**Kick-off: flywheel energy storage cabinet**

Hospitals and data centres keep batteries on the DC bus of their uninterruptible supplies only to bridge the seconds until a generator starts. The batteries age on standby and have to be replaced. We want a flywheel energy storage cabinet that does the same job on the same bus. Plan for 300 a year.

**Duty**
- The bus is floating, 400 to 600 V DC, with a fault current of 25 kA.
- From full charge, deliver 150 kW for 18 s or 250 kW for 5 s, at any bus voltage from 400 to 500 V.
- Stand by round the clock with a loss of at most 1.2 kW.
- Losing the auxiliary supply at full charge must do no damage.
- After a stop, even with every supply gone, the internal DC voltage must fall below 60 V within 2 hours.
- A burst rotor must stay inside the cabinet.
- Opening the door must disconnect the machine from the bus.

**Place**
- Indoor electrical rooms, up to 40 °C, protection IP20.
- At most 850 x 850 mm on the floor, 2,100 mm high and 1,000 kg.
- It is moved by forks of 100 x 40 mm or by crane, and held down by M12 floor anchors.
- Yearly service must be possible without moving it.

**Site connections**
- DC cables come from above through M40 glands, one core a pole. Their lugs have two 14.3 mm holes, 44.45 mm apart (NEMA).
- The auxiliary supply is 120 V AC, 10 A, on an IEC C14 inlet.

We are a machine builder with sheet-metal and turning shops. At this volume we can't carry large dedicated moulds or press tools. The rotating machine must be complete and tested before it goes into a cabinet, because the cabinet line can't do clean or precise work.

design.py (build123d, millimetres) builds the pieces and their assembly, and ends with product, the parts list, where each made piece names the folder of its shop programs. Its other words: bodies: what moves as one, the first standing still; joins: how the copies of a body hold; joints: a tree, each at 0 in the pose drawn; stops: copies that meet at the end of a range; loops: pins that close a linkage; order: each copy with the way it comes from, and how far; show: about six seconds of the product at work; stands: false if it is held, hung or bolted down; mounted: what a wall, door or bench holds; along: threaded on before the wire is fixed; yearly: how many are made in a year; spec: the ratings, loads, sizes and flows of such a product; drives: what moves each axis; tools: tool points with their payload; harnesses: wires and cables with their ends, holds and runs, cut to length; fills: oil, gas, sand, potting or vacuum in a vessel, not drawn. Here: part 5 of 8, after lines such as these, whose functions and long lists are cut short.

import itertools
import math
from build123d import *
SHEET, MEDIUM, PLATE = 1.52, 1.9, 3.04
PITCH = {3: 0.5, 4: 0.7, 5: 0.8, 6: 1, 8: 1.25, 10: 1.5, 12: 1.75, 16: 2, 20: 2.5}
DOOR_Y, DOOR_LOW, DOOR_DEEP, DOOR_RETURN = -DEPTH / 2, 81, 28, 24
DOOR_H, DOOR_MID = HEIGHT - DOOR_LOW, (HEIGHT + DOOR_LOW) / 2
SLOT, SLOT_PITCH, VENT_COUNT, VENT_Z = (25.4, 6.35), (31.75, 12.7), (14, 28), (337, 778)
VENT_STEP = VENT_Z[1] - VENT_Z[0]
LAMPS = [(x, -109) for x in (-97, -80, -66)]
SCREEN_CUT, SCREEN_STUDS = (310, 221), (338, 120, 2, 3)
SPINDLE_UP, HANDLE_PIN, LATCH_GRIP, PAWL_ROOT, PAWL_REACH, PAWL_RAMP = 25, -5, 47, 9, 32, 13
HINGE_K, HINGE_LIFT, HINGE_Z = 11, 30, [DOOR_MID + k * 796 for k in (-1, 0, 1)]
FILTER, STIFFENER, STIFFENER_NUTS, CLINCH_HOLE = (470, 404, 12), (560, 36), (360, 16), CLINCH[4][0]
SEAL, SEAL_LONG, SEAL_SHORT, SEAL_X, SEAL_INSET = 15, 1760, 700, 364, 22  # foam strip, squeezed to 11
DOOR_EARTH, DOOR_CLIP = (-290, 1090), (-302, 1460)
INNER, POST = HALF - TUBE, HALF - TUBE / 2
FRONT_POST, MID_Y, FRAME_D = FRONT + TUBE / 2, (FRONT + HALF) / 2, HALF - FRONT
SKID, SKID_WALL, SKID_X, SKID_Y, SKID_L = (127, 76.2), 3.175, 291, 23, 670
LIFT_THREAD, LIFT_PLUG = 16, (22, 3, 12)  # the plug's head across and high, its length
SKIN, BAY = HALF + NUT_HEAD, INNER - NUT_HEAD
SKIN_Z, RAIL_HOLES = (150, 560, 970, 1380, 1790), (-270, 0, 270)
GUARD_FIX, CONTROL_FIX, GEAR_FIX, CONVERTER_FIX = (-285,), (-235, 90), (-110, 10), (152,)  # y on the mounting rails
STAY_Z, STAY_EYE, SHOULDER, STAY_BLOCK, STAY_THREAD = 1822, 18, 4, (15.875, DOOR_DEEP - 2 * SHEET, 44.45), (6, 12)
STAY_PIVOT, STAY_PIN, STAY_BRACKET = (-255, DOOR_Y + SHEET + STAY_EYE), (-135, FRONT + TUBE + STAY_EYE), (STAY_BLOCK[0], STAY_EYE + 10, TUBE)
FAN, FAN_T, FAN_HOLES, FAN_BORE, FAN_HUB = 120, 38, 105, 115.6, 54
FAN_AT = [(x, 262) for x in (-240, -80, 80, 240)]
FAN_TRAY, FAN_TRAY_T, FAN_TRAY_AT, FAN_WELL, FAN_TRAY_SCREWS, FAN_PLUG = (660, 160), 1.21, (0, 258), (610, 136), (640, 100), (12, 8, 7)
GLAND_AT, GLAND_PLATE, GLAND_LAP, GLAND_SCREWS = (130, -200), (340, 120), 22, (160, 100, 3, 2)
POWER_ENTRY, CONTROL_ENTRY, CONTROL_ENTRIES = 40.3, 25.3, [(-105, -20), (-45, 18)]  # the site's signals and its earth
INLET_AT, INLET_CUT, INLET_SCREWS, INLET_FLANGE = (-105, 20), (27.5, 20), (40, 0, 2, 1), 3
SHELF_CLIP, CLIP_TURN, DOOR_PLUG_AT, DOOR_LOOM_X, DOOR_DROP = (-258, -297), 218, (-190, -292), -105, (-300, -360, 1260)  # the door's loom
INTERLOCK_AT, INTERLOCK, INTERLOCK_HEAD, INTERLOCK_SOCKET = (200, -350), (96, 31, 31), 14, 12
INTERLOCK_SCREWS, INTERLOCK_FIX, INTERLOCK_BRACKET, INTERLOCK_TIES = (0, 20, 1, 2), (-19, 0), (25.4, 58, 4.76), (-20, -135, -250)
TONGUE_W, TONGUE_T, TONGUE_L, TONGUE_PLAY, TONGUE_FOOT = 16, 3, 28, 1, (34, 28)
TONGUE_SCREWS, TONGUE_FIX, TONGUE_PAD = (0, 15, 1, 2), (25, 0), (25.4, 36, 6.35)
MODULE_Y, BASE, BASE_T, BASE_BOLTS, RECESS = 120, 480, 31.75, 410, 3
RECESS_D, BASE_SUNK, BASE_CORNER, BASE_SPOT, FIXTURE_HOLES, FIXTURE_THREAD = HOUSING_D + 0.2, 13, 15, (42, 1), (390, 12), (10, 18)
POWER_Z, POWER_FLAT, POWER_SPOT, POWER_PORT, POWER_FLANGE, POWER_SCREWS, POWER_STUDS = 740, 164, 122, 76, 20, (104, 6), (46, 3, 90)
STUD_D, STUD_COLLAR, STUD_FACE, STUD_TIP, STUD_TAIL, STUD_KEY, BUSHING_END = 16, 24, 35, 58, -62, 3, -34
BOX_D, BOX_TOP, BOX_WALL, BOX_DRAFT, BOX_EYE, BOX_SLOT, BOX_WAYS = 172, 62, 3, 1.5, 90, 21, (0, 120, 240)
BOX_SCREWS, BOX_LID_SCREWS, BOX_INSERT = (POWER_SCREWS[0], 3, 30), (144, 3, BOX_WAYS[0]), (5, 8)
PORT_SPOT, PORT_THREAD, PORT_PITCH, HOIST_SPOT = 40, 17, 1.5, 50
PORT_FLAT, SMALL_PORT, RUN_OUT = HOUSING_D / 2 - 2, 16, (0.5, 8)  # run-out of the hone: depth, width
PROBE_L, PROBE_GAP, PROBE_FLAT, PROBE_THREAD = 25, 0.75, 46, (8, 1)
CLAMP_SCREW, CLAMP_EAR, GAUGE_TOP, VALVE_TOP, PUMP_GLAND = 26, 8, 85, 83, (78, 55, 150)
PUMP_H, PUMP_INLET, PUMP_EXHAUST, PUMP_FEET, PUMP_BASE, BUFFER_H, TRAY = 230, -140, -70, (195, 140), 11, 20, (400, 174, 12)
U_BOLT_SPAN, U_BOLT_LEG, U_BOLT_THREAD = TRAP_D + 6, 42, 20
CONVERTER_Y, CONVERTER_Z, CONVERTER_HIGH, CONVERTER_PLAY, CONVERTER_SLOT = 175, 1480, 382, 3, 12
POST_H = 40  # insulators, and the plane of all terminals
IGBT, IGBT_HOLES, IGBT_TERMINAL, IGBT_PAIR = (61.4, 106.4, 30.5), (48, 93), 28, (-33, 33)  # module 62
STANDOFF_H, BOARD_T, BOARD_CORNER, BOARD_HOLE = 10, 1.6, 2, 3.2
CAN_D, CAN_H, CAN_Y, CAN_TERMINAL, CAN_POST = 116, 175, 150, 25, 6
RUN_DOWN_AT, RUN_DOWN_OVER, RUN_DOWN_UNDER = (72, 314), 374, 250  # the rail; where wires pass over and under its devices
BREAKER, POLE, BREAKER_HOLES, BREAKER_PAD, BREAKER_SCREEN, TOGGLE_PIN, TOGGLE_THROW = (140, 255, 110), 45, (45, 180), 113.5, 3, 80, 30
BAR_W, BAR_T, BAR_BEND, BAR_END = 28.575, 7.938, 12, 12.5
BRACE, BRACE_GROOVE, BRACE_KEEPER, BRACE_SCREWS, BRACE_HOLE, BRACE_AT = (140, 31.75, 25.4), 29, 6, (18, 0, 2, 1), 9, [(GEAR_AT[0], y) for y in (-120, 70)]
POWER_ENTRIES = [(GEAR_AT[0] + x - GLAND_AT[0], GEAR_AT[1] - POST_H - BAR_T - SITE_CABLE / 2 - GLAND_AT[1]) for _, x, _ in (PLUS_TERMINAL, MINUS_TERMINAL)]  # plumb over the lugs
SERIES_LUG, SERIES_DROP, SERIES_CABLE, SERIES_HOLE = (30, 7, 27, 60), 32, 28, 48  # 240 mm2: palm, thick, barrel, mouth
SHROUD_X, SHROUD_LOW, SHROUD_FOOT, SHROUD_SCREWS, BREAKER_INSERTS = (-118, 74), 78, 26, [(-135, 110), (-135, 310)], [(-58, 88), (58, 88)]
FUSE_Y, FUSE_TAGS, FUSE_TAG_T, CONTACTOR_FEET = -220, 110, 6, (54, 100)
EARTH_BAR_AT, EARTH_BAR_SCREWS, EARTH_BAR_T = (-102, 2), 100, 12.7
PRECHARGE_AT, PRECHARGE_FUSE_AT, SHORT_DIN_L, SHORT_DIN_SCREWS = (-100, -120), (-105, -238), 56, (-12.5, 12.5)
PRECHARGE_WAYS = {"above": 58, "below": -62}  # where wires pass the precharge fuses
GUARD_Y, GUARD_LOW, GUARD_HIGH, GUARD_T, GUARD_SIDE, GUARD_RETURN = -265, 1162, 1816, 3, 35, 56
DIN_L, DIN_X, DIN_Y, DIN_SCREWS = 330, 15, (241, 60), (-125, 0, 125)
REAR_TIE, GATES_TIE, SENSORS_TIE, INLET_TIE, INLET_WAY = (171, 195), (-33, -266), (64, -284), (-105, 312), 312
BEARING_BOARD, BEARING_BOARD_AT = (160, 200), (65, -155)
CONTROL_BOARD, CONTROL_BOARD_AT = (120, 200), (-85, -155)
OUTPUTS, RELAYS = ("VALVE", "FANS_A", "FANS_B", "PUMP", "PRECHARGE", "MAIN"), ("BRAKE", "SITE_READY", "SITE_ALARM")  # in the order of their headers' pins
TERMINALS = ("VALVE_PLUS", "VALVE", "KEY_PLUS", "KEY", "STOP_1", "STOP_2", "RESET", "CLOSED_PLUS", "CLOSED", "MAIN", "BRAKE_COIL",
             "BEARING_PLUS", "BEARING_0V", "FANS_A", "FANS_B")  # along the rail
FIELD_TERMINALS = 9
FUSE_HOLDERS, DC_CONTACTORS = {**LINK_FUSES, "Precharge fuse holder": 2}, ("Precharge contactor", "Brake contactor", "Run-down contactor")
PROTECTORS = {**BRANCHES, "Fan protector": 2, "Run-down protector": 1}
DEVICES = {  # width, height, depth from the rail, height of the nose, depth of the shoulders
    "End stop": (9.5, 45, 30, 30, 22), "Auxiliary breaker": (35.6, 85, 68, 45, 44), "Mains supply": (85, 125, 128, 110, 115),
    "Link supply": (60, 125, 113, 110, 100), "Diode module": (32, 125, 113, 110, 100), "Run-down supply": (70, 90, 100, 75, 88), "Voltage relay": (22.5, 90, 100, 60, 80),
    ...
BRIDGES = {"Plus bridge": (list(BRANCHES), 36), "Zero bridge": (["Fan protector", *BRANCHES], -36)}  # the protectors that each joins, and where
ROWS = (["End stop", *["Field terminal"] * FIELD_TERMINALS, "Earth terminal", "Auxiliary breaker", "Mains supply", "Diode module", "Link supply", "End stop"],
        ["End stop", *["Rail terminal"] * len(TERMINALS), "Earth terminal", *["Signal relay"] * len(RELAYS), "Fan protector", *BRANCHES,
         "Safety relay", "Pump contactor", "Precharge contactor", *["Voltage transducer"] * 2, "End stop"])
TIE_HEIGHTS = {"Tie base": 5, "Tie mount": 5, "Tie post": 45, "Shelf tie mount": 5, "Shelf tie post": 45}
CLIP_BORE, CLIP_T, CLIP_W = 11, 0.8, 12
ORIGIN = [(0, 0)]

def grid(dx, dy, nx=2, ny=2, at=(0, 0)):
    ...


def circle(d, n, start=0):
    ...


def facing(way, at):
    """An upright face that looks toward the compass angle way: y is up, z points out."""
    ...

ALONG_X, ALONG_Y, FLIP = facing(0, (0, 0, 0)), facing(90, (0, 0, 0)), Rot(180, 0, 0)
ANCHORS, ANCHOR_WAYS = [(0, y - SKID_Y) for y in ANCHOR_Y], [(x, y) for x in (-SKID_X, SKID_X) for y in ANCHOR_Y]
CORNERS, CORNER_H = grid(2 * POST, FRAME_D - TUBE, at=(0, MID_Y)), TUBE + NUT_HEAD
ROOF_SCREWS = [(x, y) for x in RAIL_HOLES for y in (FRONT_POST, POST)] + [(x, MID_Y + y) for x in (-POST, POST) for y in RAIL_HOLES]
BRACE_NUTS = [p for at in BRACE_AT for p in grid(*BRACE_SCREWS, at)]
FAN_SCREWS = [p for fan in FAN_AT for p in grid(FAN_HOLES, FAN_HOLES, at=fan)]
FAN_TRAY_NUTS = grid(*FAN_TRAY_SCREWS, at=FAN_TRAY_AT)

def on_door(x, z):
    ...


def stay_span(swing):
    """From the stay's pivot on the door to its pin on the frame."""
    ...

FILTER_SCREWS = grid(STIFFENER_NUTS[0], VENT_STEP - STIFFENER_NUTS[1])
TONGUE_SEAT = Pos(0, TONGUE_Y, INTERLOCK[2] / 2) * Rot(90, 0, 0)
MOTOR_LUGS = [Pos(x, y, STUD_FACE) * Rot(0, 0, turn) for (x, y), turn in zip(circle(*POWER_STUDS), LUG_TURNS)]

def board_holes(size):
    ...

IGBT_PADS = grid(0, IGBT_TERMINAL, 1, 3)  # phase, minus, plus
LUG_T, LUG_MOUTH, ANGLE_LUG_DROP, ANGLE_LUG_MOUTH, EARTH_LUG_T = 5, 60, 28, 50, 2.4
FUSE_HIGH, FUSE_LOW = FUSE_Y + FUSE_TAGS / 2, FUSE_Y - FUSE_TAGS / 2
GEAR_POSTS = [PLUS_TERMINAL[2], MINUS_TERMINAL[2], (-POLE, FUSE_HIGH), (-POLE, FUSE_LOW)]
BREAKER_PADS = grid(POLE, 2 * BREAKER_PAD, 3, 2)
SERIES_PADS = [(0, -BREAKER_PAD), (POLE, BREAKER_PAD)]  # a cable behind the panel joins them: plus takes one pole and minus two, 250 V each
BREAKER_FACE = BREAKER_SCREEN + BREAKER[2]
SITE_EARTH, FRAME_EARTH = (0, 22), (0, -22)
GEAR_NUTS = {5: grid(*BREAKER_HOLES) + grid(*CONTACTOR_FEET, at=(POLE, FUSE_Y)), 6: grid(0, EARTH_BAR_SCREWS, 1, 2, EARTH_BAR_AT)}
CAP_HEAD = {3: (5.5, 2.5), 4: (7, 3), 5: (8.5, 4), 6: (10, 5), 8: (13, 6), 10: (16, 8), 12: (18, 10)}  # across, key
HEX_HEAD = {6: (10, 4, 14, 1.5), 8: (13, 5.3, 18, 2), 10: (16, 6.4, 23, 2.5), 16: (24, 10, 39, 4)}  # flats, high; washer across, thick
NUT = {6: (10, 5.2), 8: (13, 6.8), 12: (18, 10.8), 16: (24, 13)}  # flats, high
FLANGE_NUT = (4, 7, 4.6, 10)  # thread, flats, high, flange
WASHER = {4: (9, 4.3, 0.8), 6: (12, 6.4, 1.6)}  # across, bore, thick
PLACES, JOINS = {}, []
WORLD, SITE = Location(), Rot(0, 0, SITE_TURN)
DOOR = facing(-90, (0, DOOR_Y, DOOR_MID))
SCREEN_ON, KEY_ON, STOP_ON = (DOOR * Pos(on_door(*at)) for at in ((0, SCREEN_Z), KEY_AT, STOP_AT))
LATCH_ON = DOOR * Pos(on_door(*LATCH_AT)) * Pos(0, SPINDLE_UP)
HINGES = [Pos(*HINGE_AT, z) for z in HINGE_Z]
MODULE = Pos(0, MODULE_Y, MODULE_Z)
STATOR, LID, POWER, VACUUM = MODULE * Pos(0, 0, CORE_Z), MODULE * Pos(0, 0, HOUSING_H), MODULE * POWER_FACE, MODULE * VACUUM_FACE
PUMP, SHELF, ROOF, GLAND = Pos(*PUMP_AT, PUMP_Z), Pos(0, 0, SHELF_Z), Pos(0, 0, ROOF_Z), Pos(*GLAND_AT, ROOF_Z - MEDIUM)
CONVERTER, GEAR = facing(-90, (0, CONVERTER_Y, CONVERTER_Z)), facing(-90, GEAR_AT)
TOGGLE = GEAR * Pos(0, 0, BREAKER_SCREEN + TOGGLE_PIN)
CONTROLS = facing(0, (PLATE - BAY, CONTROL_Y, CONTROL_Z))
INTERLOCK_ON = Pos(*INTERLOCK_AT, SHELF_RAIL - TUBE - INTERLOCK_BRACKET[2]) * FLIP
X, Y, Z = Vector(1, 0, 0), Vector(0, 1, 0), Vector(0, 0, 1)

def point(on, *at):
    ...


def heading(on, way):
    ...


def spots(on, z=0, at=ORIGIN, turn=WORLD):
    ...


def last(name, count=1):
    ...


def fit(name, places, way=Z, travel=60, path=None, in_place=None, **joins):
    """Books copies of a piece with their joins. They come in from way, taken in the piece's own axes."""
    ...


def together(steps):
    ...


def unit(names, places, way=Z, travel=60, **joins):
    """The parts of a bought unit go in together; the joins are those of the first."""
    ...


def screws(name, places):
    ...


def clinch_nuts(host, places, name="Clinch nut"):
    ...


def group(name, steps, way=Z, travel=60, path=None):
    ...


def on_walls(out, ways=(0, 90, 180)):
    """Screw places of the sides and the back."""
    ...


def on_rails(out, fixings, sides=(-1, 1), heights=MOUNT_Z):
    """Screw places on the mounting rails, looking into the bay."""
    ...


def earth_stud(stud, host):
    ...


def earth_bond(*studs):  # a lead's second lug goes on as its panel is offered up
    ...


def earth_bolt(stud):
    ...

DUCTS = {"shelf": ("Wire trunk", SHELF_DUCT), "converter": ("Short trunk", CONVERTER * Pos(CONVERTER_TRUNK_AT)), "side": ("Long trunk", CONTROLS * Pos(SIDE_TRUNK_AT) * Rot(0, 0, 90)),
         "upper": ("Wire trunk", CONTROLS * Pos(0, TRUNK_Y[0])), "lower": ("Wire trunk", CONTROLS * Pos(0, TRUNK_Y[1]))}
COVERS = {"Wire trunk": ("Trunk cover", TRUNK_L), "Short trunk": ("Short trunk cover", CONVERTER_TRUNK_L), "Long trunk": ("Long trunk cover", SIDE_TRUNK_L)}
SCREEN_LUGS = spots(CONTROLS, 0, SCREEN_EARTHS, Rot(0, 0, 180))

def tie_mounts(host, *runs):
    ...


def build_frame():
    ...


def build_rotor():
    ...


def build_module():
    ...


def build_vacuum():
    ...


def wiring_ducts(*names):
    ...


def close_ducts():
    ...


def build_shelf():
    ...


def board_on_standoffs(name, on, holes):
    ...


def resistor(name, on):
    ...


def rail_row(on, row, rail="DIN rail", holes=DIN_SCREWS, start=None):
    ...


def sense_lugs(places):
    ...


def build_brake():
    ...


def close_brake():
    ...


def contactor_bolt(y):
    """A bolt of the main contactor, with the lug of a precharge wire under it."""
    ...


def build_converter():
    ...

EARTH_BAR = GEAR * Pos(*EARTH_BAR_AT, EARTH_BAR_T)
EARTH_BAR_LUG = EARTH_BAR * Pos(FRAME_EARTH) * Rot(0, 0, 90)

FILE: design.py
def build_switchgear():
    on, poles = GEAR, (-POLE, POLE)
    steps = fit("Switchgear panel", on)
    for d, at in GEAR_NUTS.items():
        steps += clinch_nuts("Switchgear panel", spots(on, -PLATE, at, FLIP), f"Clinch nut M{d}")
    steps += fit("Insulator", spots(on, 0, GEAR_POSTS)) + screws("Washer bolt M10x16", spots(on, -PLATE, GEAR_POSTS, FLIP))
    steps += tie_mounts("Switchgear panel-1", "gear", "earth", "flange", "precharge", "contactor") + fit("Breaker screen", on)
    steps += together(unit(["Breaker case", "Breaker pads"], spots(on, BREAKER_SCREEN)) + fit("Breaker toggle", TOGGLE * Rot(TOGGLE_THROW / 2, 0, 0)))
    steps += screws("Cap screw M5x80", spots(on, BREAKER_SCREEN + 72, grid(*BREAKER_HOLES)))
    steps += fit("Main contactor", spots(on, 0, [(POLE, FUSE_Y)])) + screws("Cap screw M5x12", spots(on, 6, grid(*CONTACTOR_FEET, at=(POLE, FUSE_Y))))
    steps += fit("Cranked terminal bar", spots(on, POST_H), travel=80) + fit("Terminal bar", spots(on, POST_H), travel=80)
    steps += fit("Link bar", spots(on, POST_H, [(x, FUSE_HIGH) for x in poles]), travel=80)
    steps += screws("Washer bolt M10x20", spots(on, POST_H + BAR_T, GEAR_POSTS[:2] + [pad for pad in BREAKER_PADS if pad not in SERIES_PADS]))
    series = spots(on, POST_H + SERIES_LUG[1], SERIES_PADS)
    steps += fit("Series lug", [pad * Rot(0, 0, turn) * FLIP for pad, turn in zip(series, (180, 0))], -Z, 140) + screws("Washer bolt M10x20", series)
    steps += contactor_bolt(FUSE_HIGH)
    steps += fit("Earth bar", spots(EARTH_BAR, -EARTH_BAR_T)) + screws("Cap screw M6x20", spots(EARTH_BAR, 0, grid(0, EARTH_BAR_SCREWS, 1)))
    steps += screws("Washer bolt M10x16", spots(EARTH_BAR, 0, [SITE_EARTH]))
    steps += fit("Earth lug", EARTH_BAR_LUG) + screws("Washer bolt M8x12", spots(EARTH_BAR_LUG, EARTH_LUG_T))
    steps += resistor("Precharge", on * Pos(PRECHARGE_AT))
    steps += rail_row(on * Pos(PRECHARGE_FUSE_AT), ["End stop", "Precharge fuse holder", "End stop"], "Short DIN rail", SHORT_DIN_SCREWS)
    return steps + fit("Terminal shroud", on, travel=130) + screws("Button screw M4x8", spots(on, GUARD_T, SHROUD_SCREWS) + spots(on, BREAKER_FACE + GUARD_T, BREAKER_INSERTS))


def build_controls():
    on = CONTROLS
    steps = fit("Control plate", on) + earth_bolt("controls") + tie_mounts("Control plate-1", "foot", "rear", "coils", "gates", "sensors", "inlet")
    for y, row in zip(DIN_Y, ROWS):
        steps += rail_row(on * Pos(DIN_X, y), row, start=2 - DIN_L / 2)
    for name, (joined, y) in BRIDGES.items():
        pitch, *_, shoulder = DEVICES[joined[0]]
        steps += fit(name, PLACES[joined[0]][0] * Pos(pitch * (len(joined) - 1) / 2, y, shoulder), press=[f"{device}-1" for device in joined])
    steps += wiring_ducts("upper", "lower", "side") + sense_lugs(SCREEN_LUGS)
    steps += board_on_standoffs("Bearing board", on * Pos(BEARING_BOARD_AT), board_holes(BEARING_BOARD))
    return steps + board_on_standoffs("Control board", on * Pos(CONTROL_BOARD_AT), board_holes(CONTROL_BOARD))


def build_fan_tray():
    on = ROOF * Pos(0, 0, SHEET)
    steps = fit("Fan tray", on) + unit(["Fan frame", "Fan rotor", "Fan plug"], spots(on, 0, FAN_AT, FLIP))
    steps += screws("Button screw M4x16", spots(on, FAN_TRAY_T, FAN_SCREWS))
    corners = [on * Pos(*fan, -5) * Rot(0, 0, turn) * Pos(FAN_HOLES / 2, FAN_HOLES / 2) * FLIP for fan in FAN_AT for turn in range(0, 360, 90)]
    steps += fit("Flange nut", corners, path=[Z * 12, X * 16, Z * 30])
    for frame, place in zip(last("Fan frame", len(FAN_AT)), PLACES["Fan frame"]):
        steps += fit("Fan guard", spots(place, FAN_T), press=[frame])
    return group("fan tray", steps) + screws("Button screw M4x8", spots(on, FAN_TRAY_T, FAN_TRAY_NUTS))

def build_roof():
    steps = fit("Roof", ROOF) + earth_stud("roof", "Roof-1") + clinch_nuts("Roof", spots(ROOF, 0, FAN_TRAY_NUTS, FLIP)) + earth_bond("roof") + tie_mounts("Roof-1", "roof")
    plate = fit("Gland plate", GLAND) + clinch_nuts("Gland plate", spots(GLAND, 0, grid(*GLAND_SCREWS), FLIP))
    plate += clinch_nuts("Gland plate", spots(GLAND, 0, grid(*INLET_SCREWS, INLET_AT), FLIP), "Clinch nut M3") + earth_bolt("gland")
    steps += group("gland plate", plate, -Z) + screws("Button screw M4x8", spots(GLAND, MEDIUM + SHEET, grid(*GLAND_SCREWS)))
    inlet = GLAND * Pos(*INLET_AT, MEDIUM)
    steps += unit(["Mains inlet", "Inlet pins"], inlet) + screws("Button screw M3x8", spots(inlet, INLET_FLANGE, grid(*INLET_SCREWS)))
    steps += fit("Power entry plug", spots(GLAND, 0, POWER_ENTRIES), snap=["Gland plate-1"])
    return steps + fit("Control entry plug", spots(GLAND, 0, CONTROL_ENTRIES), snap=["Gland plate-1"])


def build_door():
    steps = fit("Door", DOOR)
    door, rim = last("Door"), DOOR * Pos(0, 0, -DOOR_DEEP)
    steps += fit("Stay block", Pos(STAY_PIVOT[0], STAY_PIVOT[1] - STAY_EYE, STAY_Z), Y, weld=door)
    steps += fit("Hinge door leaf", HINGES, Y, weld=door)
    for k, place in enumerate(spots(DOOR, -SHEET, grid(0, VENT_STEP, 1, 3, on_door(0, sum(VENT_Z) / 2)), FLIP)):
        rib = fit("Door stiffener", place, weld=door)
        rib += clinch_nuts("Door stiffener", spots(place, FILTER[2] - SHEET, grid(*STIFFENER_NUTS), FLIP))
        steps += group(f"stiffener {k + 1}", rib, Y)
    edges = rim, rim * Rot(0, 0, 180)
    for edge, hosts in zip(edges, (door + last("Stay block"), door)):
        steps += fit("Door angle", edge * Pos(0, DOOR_H / 2 - SHEET), -Z, weld=hosts)
    tongue = INTERLOCK_ON * TONGUE_SEAT
    steps += fit("Tongue pad", tongue * Pos(TONGUE_FIX), weld=door) + earth_stud("door", *door)
    clip = DOOR * Pos(*on_door(*DOOR_CLIP), -SHEET) * Rot(0, 0, 90) * FLIP
    steps += fit("Clip stud", clip, weld=door)  # the last welds: the door is coated here
    steps += fit("Switch tongue", tongue) + screws("Button screw M4x8", spots(tongue, TONGUE_T, grid(*TONGUE_SCREWS, TONGUE_FIX)))
    for edge, angle in zip(edges, last("Door angle", 2)):
        steps += fit("Short seal", edge * Pos(0, DOOR_H / 2 - SEAL_INSET) * FLIP, glue=[angle])
    upright = FLIP * Rot(0, 0, 90)
    steps += fit("Long seal", spots(rim, 0, [(SEAL_X, 0)], upright), glue=door)
    steps += fit("Short seal", spots(rim, 0, [on_door(-SEAL_X, (a + b) / 2) for a, b in zip(HINGE_Z, HINGE_Z[1:])], upright), glue=door)
    steps += earth_bond("door") + tie_mounts(*door, "door", "screen")
    for field in spots(DOOR, -SHEET, [on_door(0, z) for z in VENT_Z], FLIP):
        steps += fit("Filter", field) + fit("Filter holder", field) + screws("Button screw M4x8", spots(field, FILTER[2] + SHEET, FILTER_SCREWS))
    steps += together(fit("Touch panel", SCREEN_ON) + fit("Touch glass", SCREEN_ON, glue=["Touch panel-1"])
                      + fit("Status lens", spots(SCREEN_ON, 0, LAMPS), glue=["Touch panel-1"]))
    steps += fit("Flange nut", spots(SCREEN_ON, -SHEET, grid(*SCREEN_STUDS), FLIP), travel=55)
    steps += unit(["Key switch", "Key plug"], KEY_ON) + fit("Key switch nut", spots(KEY_ON, -SHEET, turn=FLIP))
    steps += unit(["Stop switch", "Stop button"], STOP_ON) + fit("Stop switch nut", spots(STOP_ON, -SHEET, turn=FLIP))
    steps += fit("Loom clip", spots(clip, 1), travel=20) + fit("Flange nut", spots(clip, 1 + 2 * CLIP_T), travel=20)
    steps += unit(["Latch cup", "Latch spindle", "Latch handle"], LATCH_ON, travel=70) + fit("Latch clamp", LATCH_ON, -Z, 70)
    steps += fit("Latch nut", spots(LATCH_ON, -19, turn=FLIP)) + fit("Latch pawl", spots(LATCH_ON, -LATCH_GRIP), -Z)
    return steps + fit("Lock nut M6", spots(LATCH_ON, -LATCH_GRIP - 4, turn=FLIP))


def connect_motor():
    floor, rim = POWER * Pos(0, 0, POWER_FLANGE + BOX_WALL), POWER * Pos(0, 0, BOX_TOP)
    box = fit("Brass insert", spots(rim, 0, circle(*BOX_LID_SCREWS))) + fit("Terminal box", POWER, -Z, overmould=last("Brass insert", len(BOX_WAYS)))
    steps = group("terminal box", box, -Y) + fit("Plain washer M4", spots(floor, 0, circle(*BOX_SCREWS)))
    steps += screws("Button screw M4x30", spots(floor, WASHER[4][2], circle(*BOX_SCREWS)))
    steps += fit("Motor lug", [POWER * MOTOR_LUGS[k] for k in (1, 0, 2)]) + fit("Washer nut", spots(POWER, STUD_FACE + LUG_T, circle(*POWER_STUDS)))
    return steps + fit("Terminal lid", rim) + screws("Button screw M4x8", spots(rim, GUARD_T, circle(*BOX_LID_SCREWS)))


def build_cabinet():
    steps = build_frame() + group("flywheel module", build_module(), path=[Z * 5, Y * 520])
    for side in (-1, 1):
        steps += fit("Washer bolt M16x55", spots(MODULE, RECESS - BASE_SPOT[1], grid(BASE_BOLTS, 0, 2, 1, (0, side * BASE_BOLTS / 2))), path=[Z * 70, Y * 300 * side])
    steps += tie_mounts("Baseplate-1", "baseplate") + tie_mounts("Floor plate-1", "floor") + tie_mounts("Cross rail-3", "interlock")
    steps += earth_bond("floor", "module", "post", "for shelf", "for left", "for right", "for back")
    steps += fit("Anchor plug", spots(WORLD, SKID[1], ANCHOR_WAYS), snap=["Floor plate-1"]) + build_brake()
    steps += build_vacuum() + group("shelf", build_shelf(), path=[Z * 25, Y * -760])
    for y, way in ((FRONT_POST, -Y), (POST, Y)):
        steps += fit("Button screw M6x18", spots(SHELF, MEDIUM, [(x, y) for x in RAIL_HOLES]), path=[Z * 22, way * 70])
    steps += tie_mounts("Shelf-1", "vacuum", "upper coils") + fit("Bar support", spots(SHELF, MEDIUM, BRACE_AT))
    steps += group("converter", build_converter(), path=[Z * 12, X * -CONVERTER_PLAY / 2, Z * 720]) + screws("Button screw M6x20", on_rails(BAY - PLATE, CONVERTER_FIX, [1]))
    steps += fit("Slotted shim", on_rails(BAY, CONVERTER_FIX, [-1]), Y, 30) + screws("Button screw M6x25", on_rails(BAY - CONVERTER_PLAY - PLATE, CONVERTER_FIX, [-1]))
    steps += close_brake()
    steps += fit("Bar keeper", spots(SHELF, MEDIUM + BRACE[2], BRACE_AT)) + screws("Washer bolt M6x40", spots(SHELF, MEDIUM + BRACE[2] + BRACE_KEEPER, BRACE_NUTS))
    steps += group("switchgear", build_switchgear(), Z, 700) + screws("Button screw M6x20", on_rails(BAY - PLATE, GEAR_FIX, [1]))
    steps += contactor_bolt(FUSE_LOW) + fit("Fuse", spots(GEAR, POST_H + BAR_T, [(-POLE, FUSE_Y)]), travel=200)
    steps += screws("Washer bolt M10x30", spots(GEAR, POST_H + BAR_T + FUSE_TAG_T, GEAR_POSTS[2:])) + earth_bond("rail", "left rail", "for converter", "for controls", "for gland")
    steps += group("controls", build_controls(), path=[X * 8, Y * -480]) + fit("Button screw M6x20", on_rails(BAY - PLATE, CONTROL_FIX, [-1]), path=[Z * 165, Y * 30, X * -480])
    steps += connect_motor()
    steps += group("roof", build_roof()) + screws("Button screw M6x18", spots(ROOF, SHEET, ROOF_SCREWS)) + close_ducts()
    steps += fit("Guard", facing(-90, (0, GUARD_Y, (GUARD_LOW + GUARD_HIGH) / 2)), travel=130) + screws("Button screw M6x20", on_rails(BAY - GUARD_T, GUARD_FIX))
    span = stay_span(0)
    stay = Pos(*STAY_PIVOT, STAY_Z - SHOULDER) * Rot(0, 0, math.degrees(math.atan2(span.Y, span.X)))
    on_door_side = fit("Shoulder screw", Pos(*STAY_PIVOT, STAY_Z) * FLIP, path=[Z * 25, X * 80, Z * 725, Y * -100, X * -300])  # up between door and guard
    steps += fit("Door stay", stay, -X, 300) + fit("Shoulder screw", Pos(*STAY_PIN, STAY_Z) * FLIP, travel=25)
    steps += group("door", DOOR_LEAF, path=[Z * (HINGE_LIFT + 1), X * -16, Y * -80])
    steps += fit("Door switch", INTERLOCK_ON, path=[Y * -170, X * 300]) + screws("Cap screw M4x35", spots(INTERLOCK_ON, INTERLOCK[2], grid(*INTERLOCK_SCREWS, INTERLOCK_FIX)))
    clip, way_in = SHELF * Pos(*SHELF_CLIP, MEDIUM), [Z * 20, Y * -56, Z * -100, Y * 110, X * -300]
    steps += on_door_side + fit("Loom clip", clip * Rot(0, 0, CLIP_TURN), path=[move.rotate(Axis.Z, -CLIP_TURN) for move in way_in])
    steps += fit("Button screw M4x8", spots(clip, 2 * CLIP_T), path=way_in)
    for stud, name, way, at in (("right", "Side panel", 0, (SKIN, MID_Y, 0)), ("left", "Side panel", 180, (-SKIN, MID_Y, 0)), ("back", "Back panel", 90, (0, SKIN, 0))):
        wall = facing(way, at)
        steps += group(f"{stud} wall", fit(name, wall) + earth_stud(stud, *last(name)) + earth_bond(stud), heading(wall, Z))
    steps += screws("Button screw M6x18", on_walls(SKIN + SHEET))
    return steps + fit("Lifting plug", spots(ROOF, SHEET, CORNERS), travel=20) + build_fan_tray()


ROTOR, DOOR_LEAF = build_rotor(), build_door()
ORDER = build_cabinet()


def placed(name, piece):
    return [SITE * place * piece for place in PLACES[name]]


# ---------------------------------------------------------------- pieces

PAINT, BLACK, ZINC, TIN = "#c4c5bd paint", "black paint", "zinc steel", "tin"


def made(material, finish, *names, **more):
    return {name: {"folder": name.lower().replace(" ", "_"), "material": material, "finish": finish, **more} for name in names}


def bought(what, material, finish, grams, *threads, **more):
    return {"bought": what, "material": material, "finish": finish, "grams": grams, **({"threads": sum(threads, [])} if threads else {}), **more}


def thread(male, d, z0, z1, at=ORIGIN, pitch=None):
    return [{"male": male, "d": d, "pitch": pitch or PITCH[d], "from": [x, y, z0], "to": [x, y, z1]} for x, y in at]


def washer_bolt(size):
    d, length = (int(v) for v in size[1:].split("x"))
    flats, high, across, t = HEX_HEAD[d]
    grams = 0.00785 * (math.pi / 4 * (d * d * length + across**2 * t) + 0.866 * flats**2 * high)
    return bought(f"hexagon bolt {size} with captive conical washer, 8.8", "bolt steel 23MnB4", ZINC, round(grams, 1), thread(True, d, 0, -length))


def vented_screw(size):
    d, length = (int(v) for v in size[1:].split("x"))
    grams = 0.0072 * math.pi / 4 * (d * d * length + CAP_HEAD[d][0] ** 2 * d)
    return bought(f"vented socket cap screw {size}, A4-80, silver-plated", "stainless steel 316", "silver", round(grams, 1), thread(True, d, 0, -length))


FAN_NAME, IGBT_NAME = "axial fan with brushless motor 120 x 120 x 38, 24 V 7 W, 185 m3/h, with plug", "IGBT half-bridge module 62 mm, 1200 V 600 A"
CAN_NAME, BREAKER_NAME = "DC link film capacitor 1100 uF 1100 V, 116 x 175", "moulded-case DC breaker 3-pole 630 A 750 V 50 kA, lockable toggle, shunt trip and auxiliary contact"
BALL_NAME, HINGE_NAME = "angular contact bearing 7006, 30 x 55 x 13, 15 deg, P4, ceramic balls, dry film", "weld-on lift-off flag hinge 80 x 60 x 2.5, left"
STOP_NAME = "panel push button 12 mm, momentary, flush, 2 NC, 24 V 2 A"
KEY_NAME, LATCH_NAME = "panel key switch 30 mm, 2 positions, maintained, 1 NO 1 NC, 24 V 2 A", "flush lift-and-turn latch 38 x 86, with detents"
PANEL_NAME, MOUNT_NAME = "touch panel 10.4 in, bezel 362 x 263, 24 V 20 W", "rubber buffer mount 20 x 20 M6, stud 18 mm and tapped hole"
BLEED_NAME, PRECHARGE_NAME = "aluminium-housed resistor 15 kilohm 100 W", "aluminium-housed resistor 100 ohm 100 W"
INLET_NAME = "mains inlet IEC 60320 C14, 250 V 10 A, screw flange"
TERMINAL_NAME, EARTH_NAME = "feed-through rail terminal 4 mm2, 32 A", "rail earth terminal 4 mm2"

PIECES = {
    **made("mild steel S235", BLACK, "Skid"),
    **made("mild steel S235", PAINT, "Floor plate", "Hinge post", "Latch post", "Rear post", "Sill", "Cross rail", "Side rail", "Mounting rail", "Cable rail", "Stay bracket", "Stay block"),
    **made("mild steel S235", PAINT, "Corner block", "Switch bracket", "Tongue pad"),
    **made("steel DC01", PAINT, "Door", "Door angle", "Door stiffener", "Side panel", "Back panel", "Roof", "Fan tray"),
    **made("galvanised steel DX51D", ZINC, "Shelf", "Gland plate", "Filter holder", "Door stay", "Converter panel", "Switchgear panel", "Control plate"),
    **made("galvanised steel DX51D", ZINC, "Air duct", "Duct baffle", "Capacitor bracket", "Trap bracket", "Heat shield", "Resistor cage"),
    **made("stainless steel 304", "stainless steel", "Drip tray"),
    **made("PC V0", "clear", "Guard", "Terminal lid", "Terminal shroud"),
    **made("cast epoxy", "black plastic", "Terminal box"),
    **made("GPO-3 laminate", "#a5322a plastic", "Cable cleat", "Breaker screen", "Bar support", "Bar keeper"),
    **made("G10 laminate", "#b9c48a plastic", "Link insulation", "Coil former", "Slot wedge"),
    **made("tool steel H13", "blackened steel", "Hub"),
    **made("alloy steel 34CrNiMo6", "ground steel", "Stub shaft"),
    **made("alloy steel 42CrMo4", "ground steel", "Thrust ring", "Sensor target", "Axial target", "Stop washer"),
    **made("nickel alloy 625", "nickel", "Rotor sleeve"),
    **made("magnet SmCo", "steel", "Motor magnet", "Bias magnet"),
    **made("electrical steel NO20", "steel", "Stator core", "Bearing target"),
    **made("electrical steel M270-35A", "steel", "Pole stack"),
    **made("copper winding", "copper", "Stator winding", "Radial coil", "Axial coil"),
    **made("aramid paper", "#e8dcb8 plastic", "Slot liner"),
    **made("mild steel S235", "steel", "Outer pole", "Half pole", "Back iron", "Bearing cap"),
    **made("aluminium 6061-T6", "aluminium", "Lower carrier", "Upper carrier", "Clamp ring", "Sensor ring", "Sensor cap", "Adapter sleeve", "Adapter ring", "Cover"),
    **made("aluminium 6063-T6", "aluminium", "Fin segment", "Heat sink"),
    **made("structural steel S355", "nickel", "Housing", inside="blackened steel"),
    **made("structural steel S355", BLACK, "Baseplate"),
    **made("cast epoxy", "#7a3b22 plastic", "Power bushing"),
    **made("copper ETP", "silver", "Power stud"),
    **made("copper ETP", TIN, "Plus plate", "Minus plate", "Link spacer", "Tab spacer", "Phase bar", "Terminal bar", "Cranked terminal bar", "Link bar", "Plus bar", "Minus bar", "Earth bar"),
    **made("FR4", "green plastic", "Gate driver", "Bearing board", "Control board"),
    "Hinge frame leaf": bought(HINGE_NAME + ", pin half", "stainless steel 304", PAINT, 58),
    "Hinge door leaf": bought(HINGE_NAME + ", socket half", "stainless steel 304", PAINT, 42.1),
    "Long seal": bought("self-adhesive EPDM foam strip, soft, semi-closed cell, 13 x 15, 1760 long", "foam", "black rubber", 45),
    "Short seal": bought("self-adhesive EPDM foam strip, soft, semi-closed cell, 13 x 15, 700 long", "foam", "black rubber", 18),
    "Filter": bought("open-cell air filter mat 470 x 404 x 12, 25 ppi, flame-retardant", "foam", "black rubber", 65),
    "Touch panel": bought(PANEL_NAME, "aluminium", "#2e3033 paint", 2200, thread(True, 4, 0, -10, grid(*SCREEN_STUDS))),
    "Touch glass": bought(PANEL_NAME, "glass", "#dfe5ea plastic", 105),
    "Status lens": bought(PANEL_NAME, "PC", "#77797b plastic", 0.1),
    "Key switch": bought(KEY_NAME, "zinc", "chrome", 85, thread(True, 30, 0, -16, pitch=1.5)),
    "Key plug": bought(KEY_NAME, "brass", "nickel", 30),
    "Key switch nut": bought("panel nut M30 x 1.5", "brass", "nickel", 17, thread(False, 30, 0, 5, pitch=1.5)),
    "Stop switch": bought(STOP_NAME, "aluminium", BLACK, 4, thread(True, 12, 0, -12, pitch=0.75)),
    "Stop button": bought(STOP_NAME, "aluminium", BLACK, 0.5),
    "Stop switch nut": bought("panel nut M12 x 0.75", "brass", "nickel", 1.1, thread(False, 12, 0, 3, pitch=0.75)),
    "Latch cup": bought(LATCH_NAME, "zinc", BLACK, 115, thread(True, 20, -16, -30, pitch=1.5)),
    "Latch spindle": bought(LATCH_NAME, "steel", "blackened steel", 30, thread(True, 6, -LATCH_GRIP - 4, -LATCH_GRIP - 13)),
    "Latch handle": bought(LATCH_NAME, "zinc", BLACK, 52),
    "Latch clamp": bought("mounting stirrup for a flush latch 38 x 86", "steel", ZINC, 46),
    "Latch nut": bought("panel nut M20 x 1.5", "steel", ZINC, 7, thread(False, 20, 0, 5, pitch=1.5)),
    "Latch pawl": bought("flat latch cam 32 long, square 7", "steel", ZINC, 19),
    "Door switch": bought("tongue-operated safety door switch 31 x 96, 2 NC, forced open as the tongue is drawn, 24 V 3 A, socket M12", "PA6-GF30", "red plastic", 110),
    "Switch tongue": bought("angled interlock tongue 16 x 3, holes at 15", "stainless steel 304", "stainless steel", 24),
    "Fan frame": bought(FAN_NAME, "PBT-GF30 V0", "black plastic", 180),
    "Fan rotor": bought(FAN_NAME, "PBT-GF30 V0", "dark grey plastic", 124),
    "Fan plug": bought(FAN_NAME, "PA6 V0", "black plastic", 1),
    "Fan guard": bought("push-pin finger guard 120 x 120", "PA6 V0", "black plastic", 20),
    "Harness grommet": bought("rubber grommet for a 40 mm hole, 40 x 32, 2 mm panel", "rubber", "black rubber", 6, flexible=True),
    "Power entry plug": bought("rubber grommet, blind, for a 40 mm hole, 40 x 32, 2 mm panel", "rubber", "black rubber", 7.8, flexible=True),
    "Control entry plug": bought("rubber grommet, blind, for a 25 mm hole, 25 x 19, 2 mm panel", "rubber", "black rubber", 3, flexible=True),
    "Anchor plug": bought("rubber grommet, blind, for a 40 mm hole, 40 x 32, 6.4 mm panel", "rubber", "black rubber", 10, flexible=True),
    "Lifting plug": bought("slotted screw plug M16 x 12, flat head 22 x 3", "PA6", "light grey plastic", 4, thread(True, LIFT_THREAD, 0, -LIFT_PLUG[2])),
    **dict.fromkeys(("Brake lead grommet", "Front grommet"), bought("rubber grommet for a 20 mm hole, 20 x 15, 2 mm panel", "rubber", "black rubber", 1.5, flexible=True)),
    "Touchdown outer ring": bought(BALL_NAME, "bearing steel 100Cr6", "ground steel", 50),
    "Touchdown inner ring": bought(BALL_NAME, "bearing steel 100Cr6", "ground steel", 50),
    "Housing seal": {"bought": "ORING 300x5", "material": "rubber FKM"},
    "Bushing seal": {"bought": "ORING 84x3", "material": "rubber FKM"},
    "Damper ring": bought("corrugated tolerance ring 55 x 58 x 26", "stainless spring steel 301", "stainless steel", 18),
    "Bearing shim": bought("shim ring 45 x 55 x 0.5, steel, DIN 988", "steel", "steel", 3.1),
    "Float shim": bought("ground shim washer 10 x 28 x 1, steel", "steel", "steel", 4.2),
    "Slotted shim": bought("pack of slotted shims 25 x 30 for M6, six leaves of 0.5", "stainless steel 304", "stainless steel", 15),
    "Hub pyrometer": bought("infrared temperature sensor M16 x 1.5, vacuum-tight with face seal, 24 V, 4 to 20 mA", "stainless steel 304", "stainless steel", 75, thread(True, SMALL_PORT, 0, -14, pitch=PORT_PITCH)),
    "Relief valve": bought("vacuum-tight relief valve M16 x 1.5 with face seal, lifts at 0.3 bar", "brass", "brass", 160, thread(True, SMALL_PORT, 0, -12, pitch=PORT_PITCH)),
    "Service port": bought("capped access fitting M16 x 1.5 with face seal", "brass", "brass", 65, thread(True, SMALL_PORT, 0, -12, pitch=PORT_PITCH)),
    "Position probe": bought("eddy-current position probe M8 x 1, range 2 mm, for vacuum", "stainless steel 304", "stainless steel", 8, thread(True, 8, 2.5, PROBE_L, pitch=1)),
    "Probe nut": bought("lock nut M8 x 1, 11 across flats", "stainless steel 304", "stainless steel", 1.3, thread(False, 8, 0, 3, pitch=1)),
    "Stator thermometer": bought("winding temperature sensor Pt100, 20 x 6 x 3", "PEEK", "white plastic", 1),
    "Signal connector": bought("hermetic circular connector M23, 19 pins, 5 A, four-hole flange 46 with face seal", "stainless steel 304", "nickel", 90),
    "Coil connector": bought("hermetic circular connector M23, 8 pins, 10 A, four-hole flange 46 with face seal", "stainless steel 304", "nickel", 90),
    "Vacuum stub": bought("screw-in flange KF16, M20 x 1.5, with face seal", "stainless steel 304", "stainless steel", 60, thread(True, 20, 0, -14, pitch=1.5)),
    "Vacuum tee": bought("block tee KF16, arms 40", "stainless steel 304", "stainless steel", 122),
    "Vacuum gauge": bought("vacuum gauge KF16, Pirani, 24 V 1 W, socket D-sub 9", "stainless steel 304", "blue plastic", 107),
    "Vacuum valve": bought("solenoid vacuum valve KF16, in line, normally closed, 24 V 8 W, socket M8", "aluminium", "aluminium", 420),
    "Oil trap": bought("foreline trap KF16, right angle, with alumina filling", "stainless steel 304", "stainless steel", 380),
    "U-bolt": bought("U-bolt M6 for 54 mm tube", "steel", ZINC, 39, thread(True, 6, U_BOLT_LEG - U_BOLT_THREAD, U_BOLT_LEG, grid(U_BOLT_SPAN, 0, 2, 1))),
    "Vacuum hose": bought("vacuum bellows hose KF16, 500 long", "stainless steel 304", "stainless steel", 150),
    "Mist filter": bought("oil mist filter KF16", "aluminium", "black paint", 180),
    "Centering ring": bought("centering ring KF16, stainless with FKM O-ring", "rubber FKM", "black rubber", 5),
    "Clamp half": bought("half of a bolted clamping ring KF16", "aluminium", "aluminium", 24,
                         [{"male": False, "d": 5, "pitch": PITCH[5], "from": [CLAMP_SCREW, 0.5, 0], "to": [CLAMP_SCREW, CLAMP_EAR, 0]}]),
    "Vacuum pump": bought("two-stage rotary vane pump 3 m3/h, KF16, 120 V 180 W, with thermal cut-out and cord", "aluminium", "dark grey paint", 12950),
    "Mount stud": bought(MOUNT_NAME, "steel", ZINC, 8.6, thread(True, 6, 0, -18)),
    "Mount rubber": bought(MOUNT_NAME, "rubber CR", "black rubber", 5.6, flexible=True),
    "Mount socket": bought(MOUNT_NAME, "steel", ZINC, 5.8, thread(False, 6, BUFFER_H, BUFFER_H - 6)),
    "IGBT plate": bought(IGBT_NAME, "nickel-plated copper", "nickel", 171),
    "IGBT case": bought(IGBT_NAME, "PBT-GF30 V0 filled with gel", "light grey plastic", 125.5, thread(False, 6, IGBT[2] - 1, IGBT[2] - 11, IGBT_PADS)),
    "IGBT terminals": bought(IGBT_NAME, "nickel-plated copper", "nickel", 11.9),
    "Capacitor": bought(CAN_NAME, "PP film in an aluminium can", "aluminium", 2314, thread(True, 12, 0, -16)),
    "Capacitor terminals": bought(CAN_NAME, "tinned brass", TIN, 17.6, thread(False, 6, CAN_H + CAN_POST, CAN_H - 4, grid(2 * CAN_TERMINAL, 0, 2, 1))),
    "Current sensor": bought("Hall current sensor 2000 A, window 41 x 26", "PBT-GF30 V0", "blue plastic", 300),
    "Insulator": bought("busbar insulator 40 high M10", "BMC", "red plastic", 85, thread(False, 10, 0, 17), thread(False, 10, POST_H, POST_H - 17)),
    "Bleed resistor": bought(BLEED_NAME, "aluminium", "gold", 80),
    "Bleed element": bought(BLEED_NAME, "steatite", "black plastic", 35),
    "Precharge resistor": bought(PRECHARGE_NAME, "aluminium", "gold", 80),
    "Precharge element": bought(PRECHARGE_NAME, "steatite", "black plastic", 35),
    "Sink thermistor": bought("screw-in temperature sensor NTC 10 kilohm, M4", "brass", "nickel", 3, thread(True, 4, 0, -6)),
    "Collector tab": bought("angled solder tab 6.3 x 0.8", "brass", TIN, 0.8),
    "Sense lug M4": bought("ring lug 2.5 mm2, M4", "copper", TIN, 1.5),
    "Sense lug M10": bought("ring lug 2.5 mm2, M10", "copper", TIN, 2.9),
    "Mains inlet": bought(INLET_NAME, "PA6 V0", "black plastic", 6),
    "Inlet pins": bought(INLET_NAME, "brass", "nickel", 5),
    "Voltage transducer": bought("rail isolating voltage transducer 0 to 1000 V DC in, 0 to 10 V out, 24 V 1 W", "PA6 V0", "grey plastic", 150),
    "Tie base": bought("adhesive cable tie base 19 x 19", "PA6", "black plastic", 1),
    **{name: bought(f"push-in cable tie mount, {high} high, for a 4.8 hole in {2 if 'Shelf' in name else 3} mm sheet", "PA6 V0", "black plastic", 0.6 if high == 5 else 2.5)
       for name, high in TIE_HEIGHTS.items() if name not in ("Tie base", "Tie post")},
    "Tie post": bought("cable tie standoff, 45 high, with swivel saddle and stud M4", "PA6 V0", "black plastic", 2.5, thread(True, 4, 0, -4)),
    "Loom clip": bought("cushioned P-clip 11 x 12, M4, DIN 3016", "steel", ZINC, 6),
    "Clip stud": bought("weld stud M4 x 10 with flange, steel 4.8, copper plated", "mild steel S235", "copper", 1.3, thread(True, 4, 2, 10)),
    **{name: bought(f"insulated plug-in bridge, {len(joined)} poles at 6.2, 32 A", "copper", f"{colour} plastic", len(joined)) for (name, (joined, _)), colour in zip(BRIDGES.items(), ("red", "blue"))},
    "Fan lead grommet": bought("rubber grommet for a 20 mm hole, 20 x 15, 3 mm panel", "rubber", "black rubber", 1.6, flexible=True),
    "Motor lug": bought("narrow-palm tube lug 120 mm2, M12", "copper", TIN, 75),
    "Angle lug": bought("tube lug 120 mm2, M10, 90 degrees", "copper", TIN, 95),
    "Series lug": bought("narrow-palm tube lug 240 mm2, M10, 90 degrees", "copper", TIN, 200),
    "Stator lug": bought("narrow-palm tube lug 70 mm2, M8", "copper", "silver", 32),
    "Conical washer": bought("conical spring washer M8, DIN 6796, A4", "stainless steel 316", "stainless steel", 3.1),
    **{f"{side} joint coat": bought("low-outgassing silicone putty, 2 thick, cured in place", "silicone", "white rubber", 10) for side in ("Left", "Right")},
    "Brake resistor": bought("aluminium-housed braking resistor 18 ohm 2000 W with thermal cut-out, ceramic clamps and earth lead, 550 x 107 x 50", "aluminium", "aluminium", 4800),
    "Brake spacer": bought("round spacer sleeve 6.4 x 12, 10 long", "stainless steel 304", "stainless steel", 6.4),
    "Shield grommet": bought("silicone grommet for a 20 mm hole, 20 x 15, 1.5 mm panel", "silicone", "red rubber", 1.4, flexible=True),
    "Earth lug": bought("tube lug 35 mm2, M8", "copper", TIN, 11),
    "Bond lug": bought("tube lug 10 mm2, M8, palm 15 wide", "copper", TIN, 5),
    "Breaker case": bought(BREAKER_NAME, "BMC", "dark grey plastic", 3490, thread(False, 4, BREAKER[2], BREAKER[2] - 8, BREAKER_INSERTS)),
    "Breaker pads": bought(BREAKER_NAME, "silver-plated copper", "silver", 161, thread(False, 10, POST_H - BREAKER_SCREEN, 23, BREAKER_PADS)),
    "Breaker toggle": bought(BREAKER_NAME, "PA6-GF30 V0", "black plastic", 22),
    "Fuse": bought("semiconductor fuse 630 A 700 V DC, square body, bolted tags at 110", "steatite", "white plastic", 500),
    "Main contactor": bought("sealed DC contactor 600 A 900 V with 2 NC mirror contacts, coil 24 V 8 W", "PA6-GF30 V0", "black plastic", 950, thread(False, 10, POST_H, POST_H - 16, grid(0, FUSE_TAGS, 1))),
    "DIN rail": bought("DIN rail 35 x 7.5, slotted, 330 long", "steel", ZINC, 114),
    "Long DIN rail": bought("DIN rail 35 x 7.5, slotted, 375 long", "steel", ZINC, 129),
    "Short DIN rail": bought("DIN rail 35 x 7.5, slotted, 56 long", "steel", ZINC, 19),
    **{name: bought(f"slotted wiring duct 25 x 60, {length} long", "PVC", "grey plastic", round(0.2 * length)) for name, (_, length) in COVERS.items()},
    **{name: bought(f"snap-on cover for a wiring duct 25 wide, {length} long", "PVC", "grey plastic", round(0.06 * length), flexible=True) for name, length in COVERS.values()},
    "End stop": bought("rail end clamp 9.5 wide", "PA6 V0", "grey plastic", 12),
    "Auxiliary breaker": bought("circuit breaker 2-pole C10 400 V", "PA6 V0", "light grey plastic", 135),
    "Mains supply": bought("rail power supply 24 V 20 A 480 W", "aluminium", "aluminium", 1039),
    "Link supply": bought("rail DC converter 200 to 800 V in, 24 V 10 A out", "aluminium", "aluminium", 750),
    "Diode module": bought("rail redundancy diode module 24 V 2 x 20 A", "aluminium", "aluminium", 300),
    "Run-down supply": bought("rail DC converter 18 to 260 V in, 24 V 6 A out through its own diode", "aluminium", "aluminium", 600),
    "Voltage relay": bought("rail DC voltage relay, range 800 V, set to close under 210 V and open over 220 V, 24 V 1 W", "PA6 V0", "grey plastic", 140),
    "Buffer module": bought("rail supercapacitor buffer 24 V 10 A, 1 kJ, input decoupled by a diode", "aluminium", "aluminium", 600),
    **{name: bought(f"rail electronic circuit protector 6.2 wide, 24 V {amps} A, current-limiting, trips in 10 ms", "PA6 V0", "grey plastic", 38) for name, amps in PROTECTORS.items()},
    "Signal relay": bought("rail interface relay 6.2 wide, 1 changeover 6 A, coil 24 V DC", "PA6 V0", "grey plastic", 32),
    **{name: bought(f"rail fuse holder 2-pole with DC fuses 10x38, {amps} A 1000 V 30 kA", "PA6 V0", "light grey plastic", 130) for name, amps in FUSE_HOLDERS.items()},
    "Field terminal": bought(TERMINAL_NAME, "PA6 V0", "grey plastic", 4),
    "Rail terminal": bought(TERMINAL_NAME, "PA6 V0", "grey plastic", 4),
    "Terminal cage": bought(TERMINAL_NAME, "brass C260", "nickel", 4.7),
    "Earth terminal": bought(EARTH_NAME, "PA6 V0", "green plastic", 4),
    "Earth cage": bought(EARTH_NAME, "brass C260", "nickel", 10),
    "Safety relay": bought("two-channel safety relay with monitored manual reset, 24 V 2 W, 22.5 wide", "PA6 V0", "yellow plastic", 193),
    "Pump contactor": bought("rail contactor 3-pole 9 A, coil 24 V DC", "PA6 V0", "light grey plastic", 130),
    **{name: bought("rail contactor 25 A, three poles in series for 600 V DC, 1 NC auxiliary, coil 24 V DC", "PA6 V0", "light grey plastic", 254) for name in DC_CONTACTORS},
    "Rivet nut": bought("blind rivet nut M6, flat head, sheet 0.5-3, steel", "steel", ZINC, 4.3, thread(False, 6, -7.5, -14)),
    "Clinch nut": {"bought": "CLINCH M4"},
    **{f"Clinch nut M{d}": {"bought": f"CLINCH M{d}"} for d in (3, 5, 6)},
    "Lock nut M6": {"bought": "ISO7040 M6"},
    "Brass insert": {"bought": "INSERT M4x8"},

    "Weld nut": bought("hexagon weld nut M16, DIN 929", "mild steel S235", BLACK, 30, thread(False, 16, 0, NUT[16][1])),
    "Earth stud": bought("earthing weld stud M8 x 16 with contact flange 16, steel 4.8, copper plated", "mild steel S235", "copper", 6.4, thread(True, 8, 2, 16)),
    "Toothed washer": bought("toothed lock washer M8, DIN 6797 A", "spring steel", ZINC, 0.6),
    "Flange nut": bought("hexagon flange nut M4, serrated", "steel", ZINC, 1.5, thread(False, 4, 0, FLANGE_NUT[2])),
    "Standoff": bought("brass board standoff M3 x 10, stud 6", "brass", "nickel", 2.2, thread(True, 3, 0, -6), thread(False, 3, STANDOFF_H, STANDOFF_H - 6)),
    "Shoulder screw": bought("shoulder screw 8 x 4, M6, 12.9, with locking patch", "alloy steel 42CrMo4", "blackened steel", 8.5, thread(True, 6, 0, -9)),
    "Washer nut": bought("hexagon nut M12 with captive conical washer", "steel", ZINC, 23, thread(False, 12, 0, 3 + NUT[12][1])),
    **{name: {"bought": f"{standard} {name.split()[-1]}"} for kind, standard in (("Cap screw", "ISO4762"), ("Button screw", "ISO7380"), ("Nut", "ISO4032"), ("Plain washer", "ISO7089"))
       for name in PLACES if name.startswith(kind)},
    **{name: washer_bolt(name.split()[-1]) for name in PLACES if name.startswith("Washer bolt")},
    **{name: vented_screw(name.split()[-1]) for name in PLACES if name.startswith("Vented screw")},
}


# ---------------------------------------------------------------- wiring

# Wires and cables for 24 V are thin-walled and rated 600 V (UL 11028); those on the link or the bus are double-insulated, for 1000 V.
SIGNAL, CONTROL_PLUS, CONTROL_ZERO = "0.5 mm2 blue", "0.75 mm2 blue", "0.75 mm2 white-blue"
FEED_PLUS, FEED_ZERO, BUS_PLUS, BUS_ZERO = "2.5 mm2 blue flex", "2.5 mm2 white-blue flex", "4 mm2 blue flex", "4 mm2 white-blue flex"
LINE, NEUTRAL, EARTH = "1.5 mm2 black 600 V", "1.5 mm2 white 600 V", "1.5 mm2 green-yellow 600 V"
LINK_PLUS, LINK_MINUS, SENSE_PLUS, SENSE_MINUS = (f"{size} mm2 {colour} silicone 1000 V" for size in (2.5, 1) for colour in ("red", "black"))
COIL_WIRE, PROBE_WIRE, GATE_WIRE = "AWG20 PTFE", "AWG28 PTFE", "AWG24 PTFE"
STIFF = {"lead": 0, "solder": 1, "flag": 4, "Micro-Fit": 8}  # how far a termination stands out; others 5
PLUG_TOP, GATE_PLUG_TOP, OVER_PLUGS = 16, 9.8, 48  # where wires leave a plug, above its board; their height over the control plate from there
DRESS_REACH = 6  # a dressed wire leaves its line this far before a corner
BREAKOUT_SLOTS = 3  # the wires for so many slots of a duct leave their loom together
CUT = {  # free lengths of the runs that hang or arch, with the slack for plugging and for swinging a panel out
    "Motor cable U": {"stud to cleat": 355, "cleat to bar": 197}, "Motor cable V": {"stud to cleat": 245, "cleat to bar": 197},
    "Motor cable W": {"stud to cleat": 290, "cleat to bar": 197}, "Breaker series link": {"lower to upper": 480}, "Earth lead, module": {"frame to module": 107},
    "Earth lead, door": {"frame to door": 230}, "Earth lead, roof": {"frame to roof": 175}, "Earth lead, gland": {"frame to gland": 115}, "Earth lead, shelf": {"frame to shelf": 115},
    "Earth lead, controls": {"frame to controls": 79}, "Earth lead, converter": {"frame to converter": 170}, "Earth lead, shield": {"frame to shield": 68},
    "Earth lead, left": {"frame to left": 260}, "Earth lead, right": {"frame to right": 260}, "Earth lead, back": {"frame to back": 260},
    "Earth lead, bar": {"bar to earth tie 1": 230, "earth tie 2 to earth tie 3": 129, "earth tie 3 to flange tie 1": 185, "flange tie 1 to frame": 126},
    "Earth lead, resistor 1": {"case to shield": 65}, "Earth lead, resistor 2": {"case to shield": 65}, "Plus bleed lead": {"plate to tag": 61}, "Minus bleed lead": {"plate to tag": 67},
    "Sensor loom": {"rail tie 1 to Lower": 205, "rail tie 2 to pyrometer": 190, "rail tie 6 to under shelf": 145, "under shelf to sensors tie 1": 96, "under shelf to Upper": 170,
                    "sensors tie 1 to Lower jacket": 44, "sensors tie 1 to hub": 155},
    "Coil and pump loom": {"pump to baseplate tie 1": 200, "baseplate tie 1 to floor tie 1": 250, "floor tie 1 to rail tie 1": 245, "floor tie 1 to Lower": 220,
                           "rail tie 6 to under shelf": 150, "under shelf to upper coils tie 1": 190, "Upper to upper coils tie 1": 200},
    "Vacuum and interlock loom": {"gauge to vacuum tie 1": 95, "vacuum tie 1 to vacuum tie 2": 95, "vacuum tie 2 to under shelf": 110, "vacuum tie 2 to valve": 145,
                                  "under shelf to interlock tie 3": 120, "switch to interlock tie 1": 95},
    "Door loom": {"key to door tie 1": 85, "door tie 1 to stop": 120, "door tie 3 to screen tie 1": 95, "screen tie 2 to supply": 90, "screen tie 3 to screen tie 4": 125,
                  "screen tie 3 to panel": 130, "screen tie 3 to site": 90, "door clip to shelf clip": 380, "shelf clip to plug": 56},
    "Door feed": {"plug to shelf tie 1": 42, "shelf tie 1 to shelf tie 2": 112, "shelf tie 3 to duct": 130},
    "Converter signal loom": {"loom tie 1 to drop tie 4": 150, "loom tie 2 to drop tie 3": 100, "loom tie 3 to drop tie 2": 100, "loom tie 4 to foot tie 1": 140,
                              "loom tie 4 to drop tie 1": 100, "foot tie 2 to gates tie 1": 105, "foot tie 3 to current W": 130, "foot tie 3 to current DC": 150,
                              "foot tie 4 to current U": 145, "foot tie 4 to current V": 130, "gates tie 1 to U jacket": 77, "sensor U to drop tie 1": 110, "drop tie 1 to driver U": 265,
                              "sensor V to drop tie 2": 110, "drop tie 2 to driver V": 265, "sensor W to drop tie 3": 110, "drop tie 3 to driver W": 265, "sensor DC to drop tie 4": 125},
    "Converter feed and fans": {"fans tie 2 to fan 1": 190, "fans tie 3 to fan 2": 190, "fans tie 4 to fan 3": 190, "fans tie 5 to fan 4": 190},
    "Switchgear loom": {"breakout 3 to contactor tie 1": 65, "contactor to contactor tie 1": 150}, "Board link": {"converter to bearings": 44},
    "Inlet lead": {"inlet to roof tie 1": 115, "roof tie 2 to inlet tie 1": 135}}


def spot(on, *at):
    return tuple(round(v, 2) + 0.0 for v in point(SITE * on, *at))


def toward(on, way):
    return heading(SITE * on, way)


def local(on, station):
    return ((SITE * on).inverse() * Pos(*station)).position


def copy_at(place, *names):
    """The copy of these pieces that stands nearest to a place."""
    return min(((own.position - place.position).length, f"{name}-{k}") for name in names for k, own in enumerate(PLACES[name], 1))[1]


TAGS = {**{use: ("Rail terminal", k) for k, use in enumerate(TERMINALS)}, **{f"Field {k + 1}": ("Field terminal", k) for k in range(FIELD_TERMINALS)},
        **{f"{use} relay": ("Signal relay", k) for k, use in enumerate(RELAYS)}, "Inlet earth": ("Earth terminal", 0), "Pump earth": ("Earth terminal", 1),
        "Bus transducer": ("Voltage transducer", 0), "Link transducer": ("Voltage transducer", 1)}
WAYS = {  # ducts, and the lines along which tied wires pass a row of clamps: place, half the duct's length
    **{name: (place, COVERS[piece][1] / 2) for name, (piece, place) in DUCTS.items()},
    "over": (CONVERTER * Pos(0, RUN_DOWN_OVER), 0), "under": (CONVERTER * Pos(0, RUN_DOWN_UNDER), 0), "top": (CONTROLS * Pos(0, INLET_WAY), 0),
    **{name: (GEAR * Pos(PRECHARGE_FUSE_AT) * Pos(0, y), 0) for name, y in PRECHARGE_WAYS.items()}}
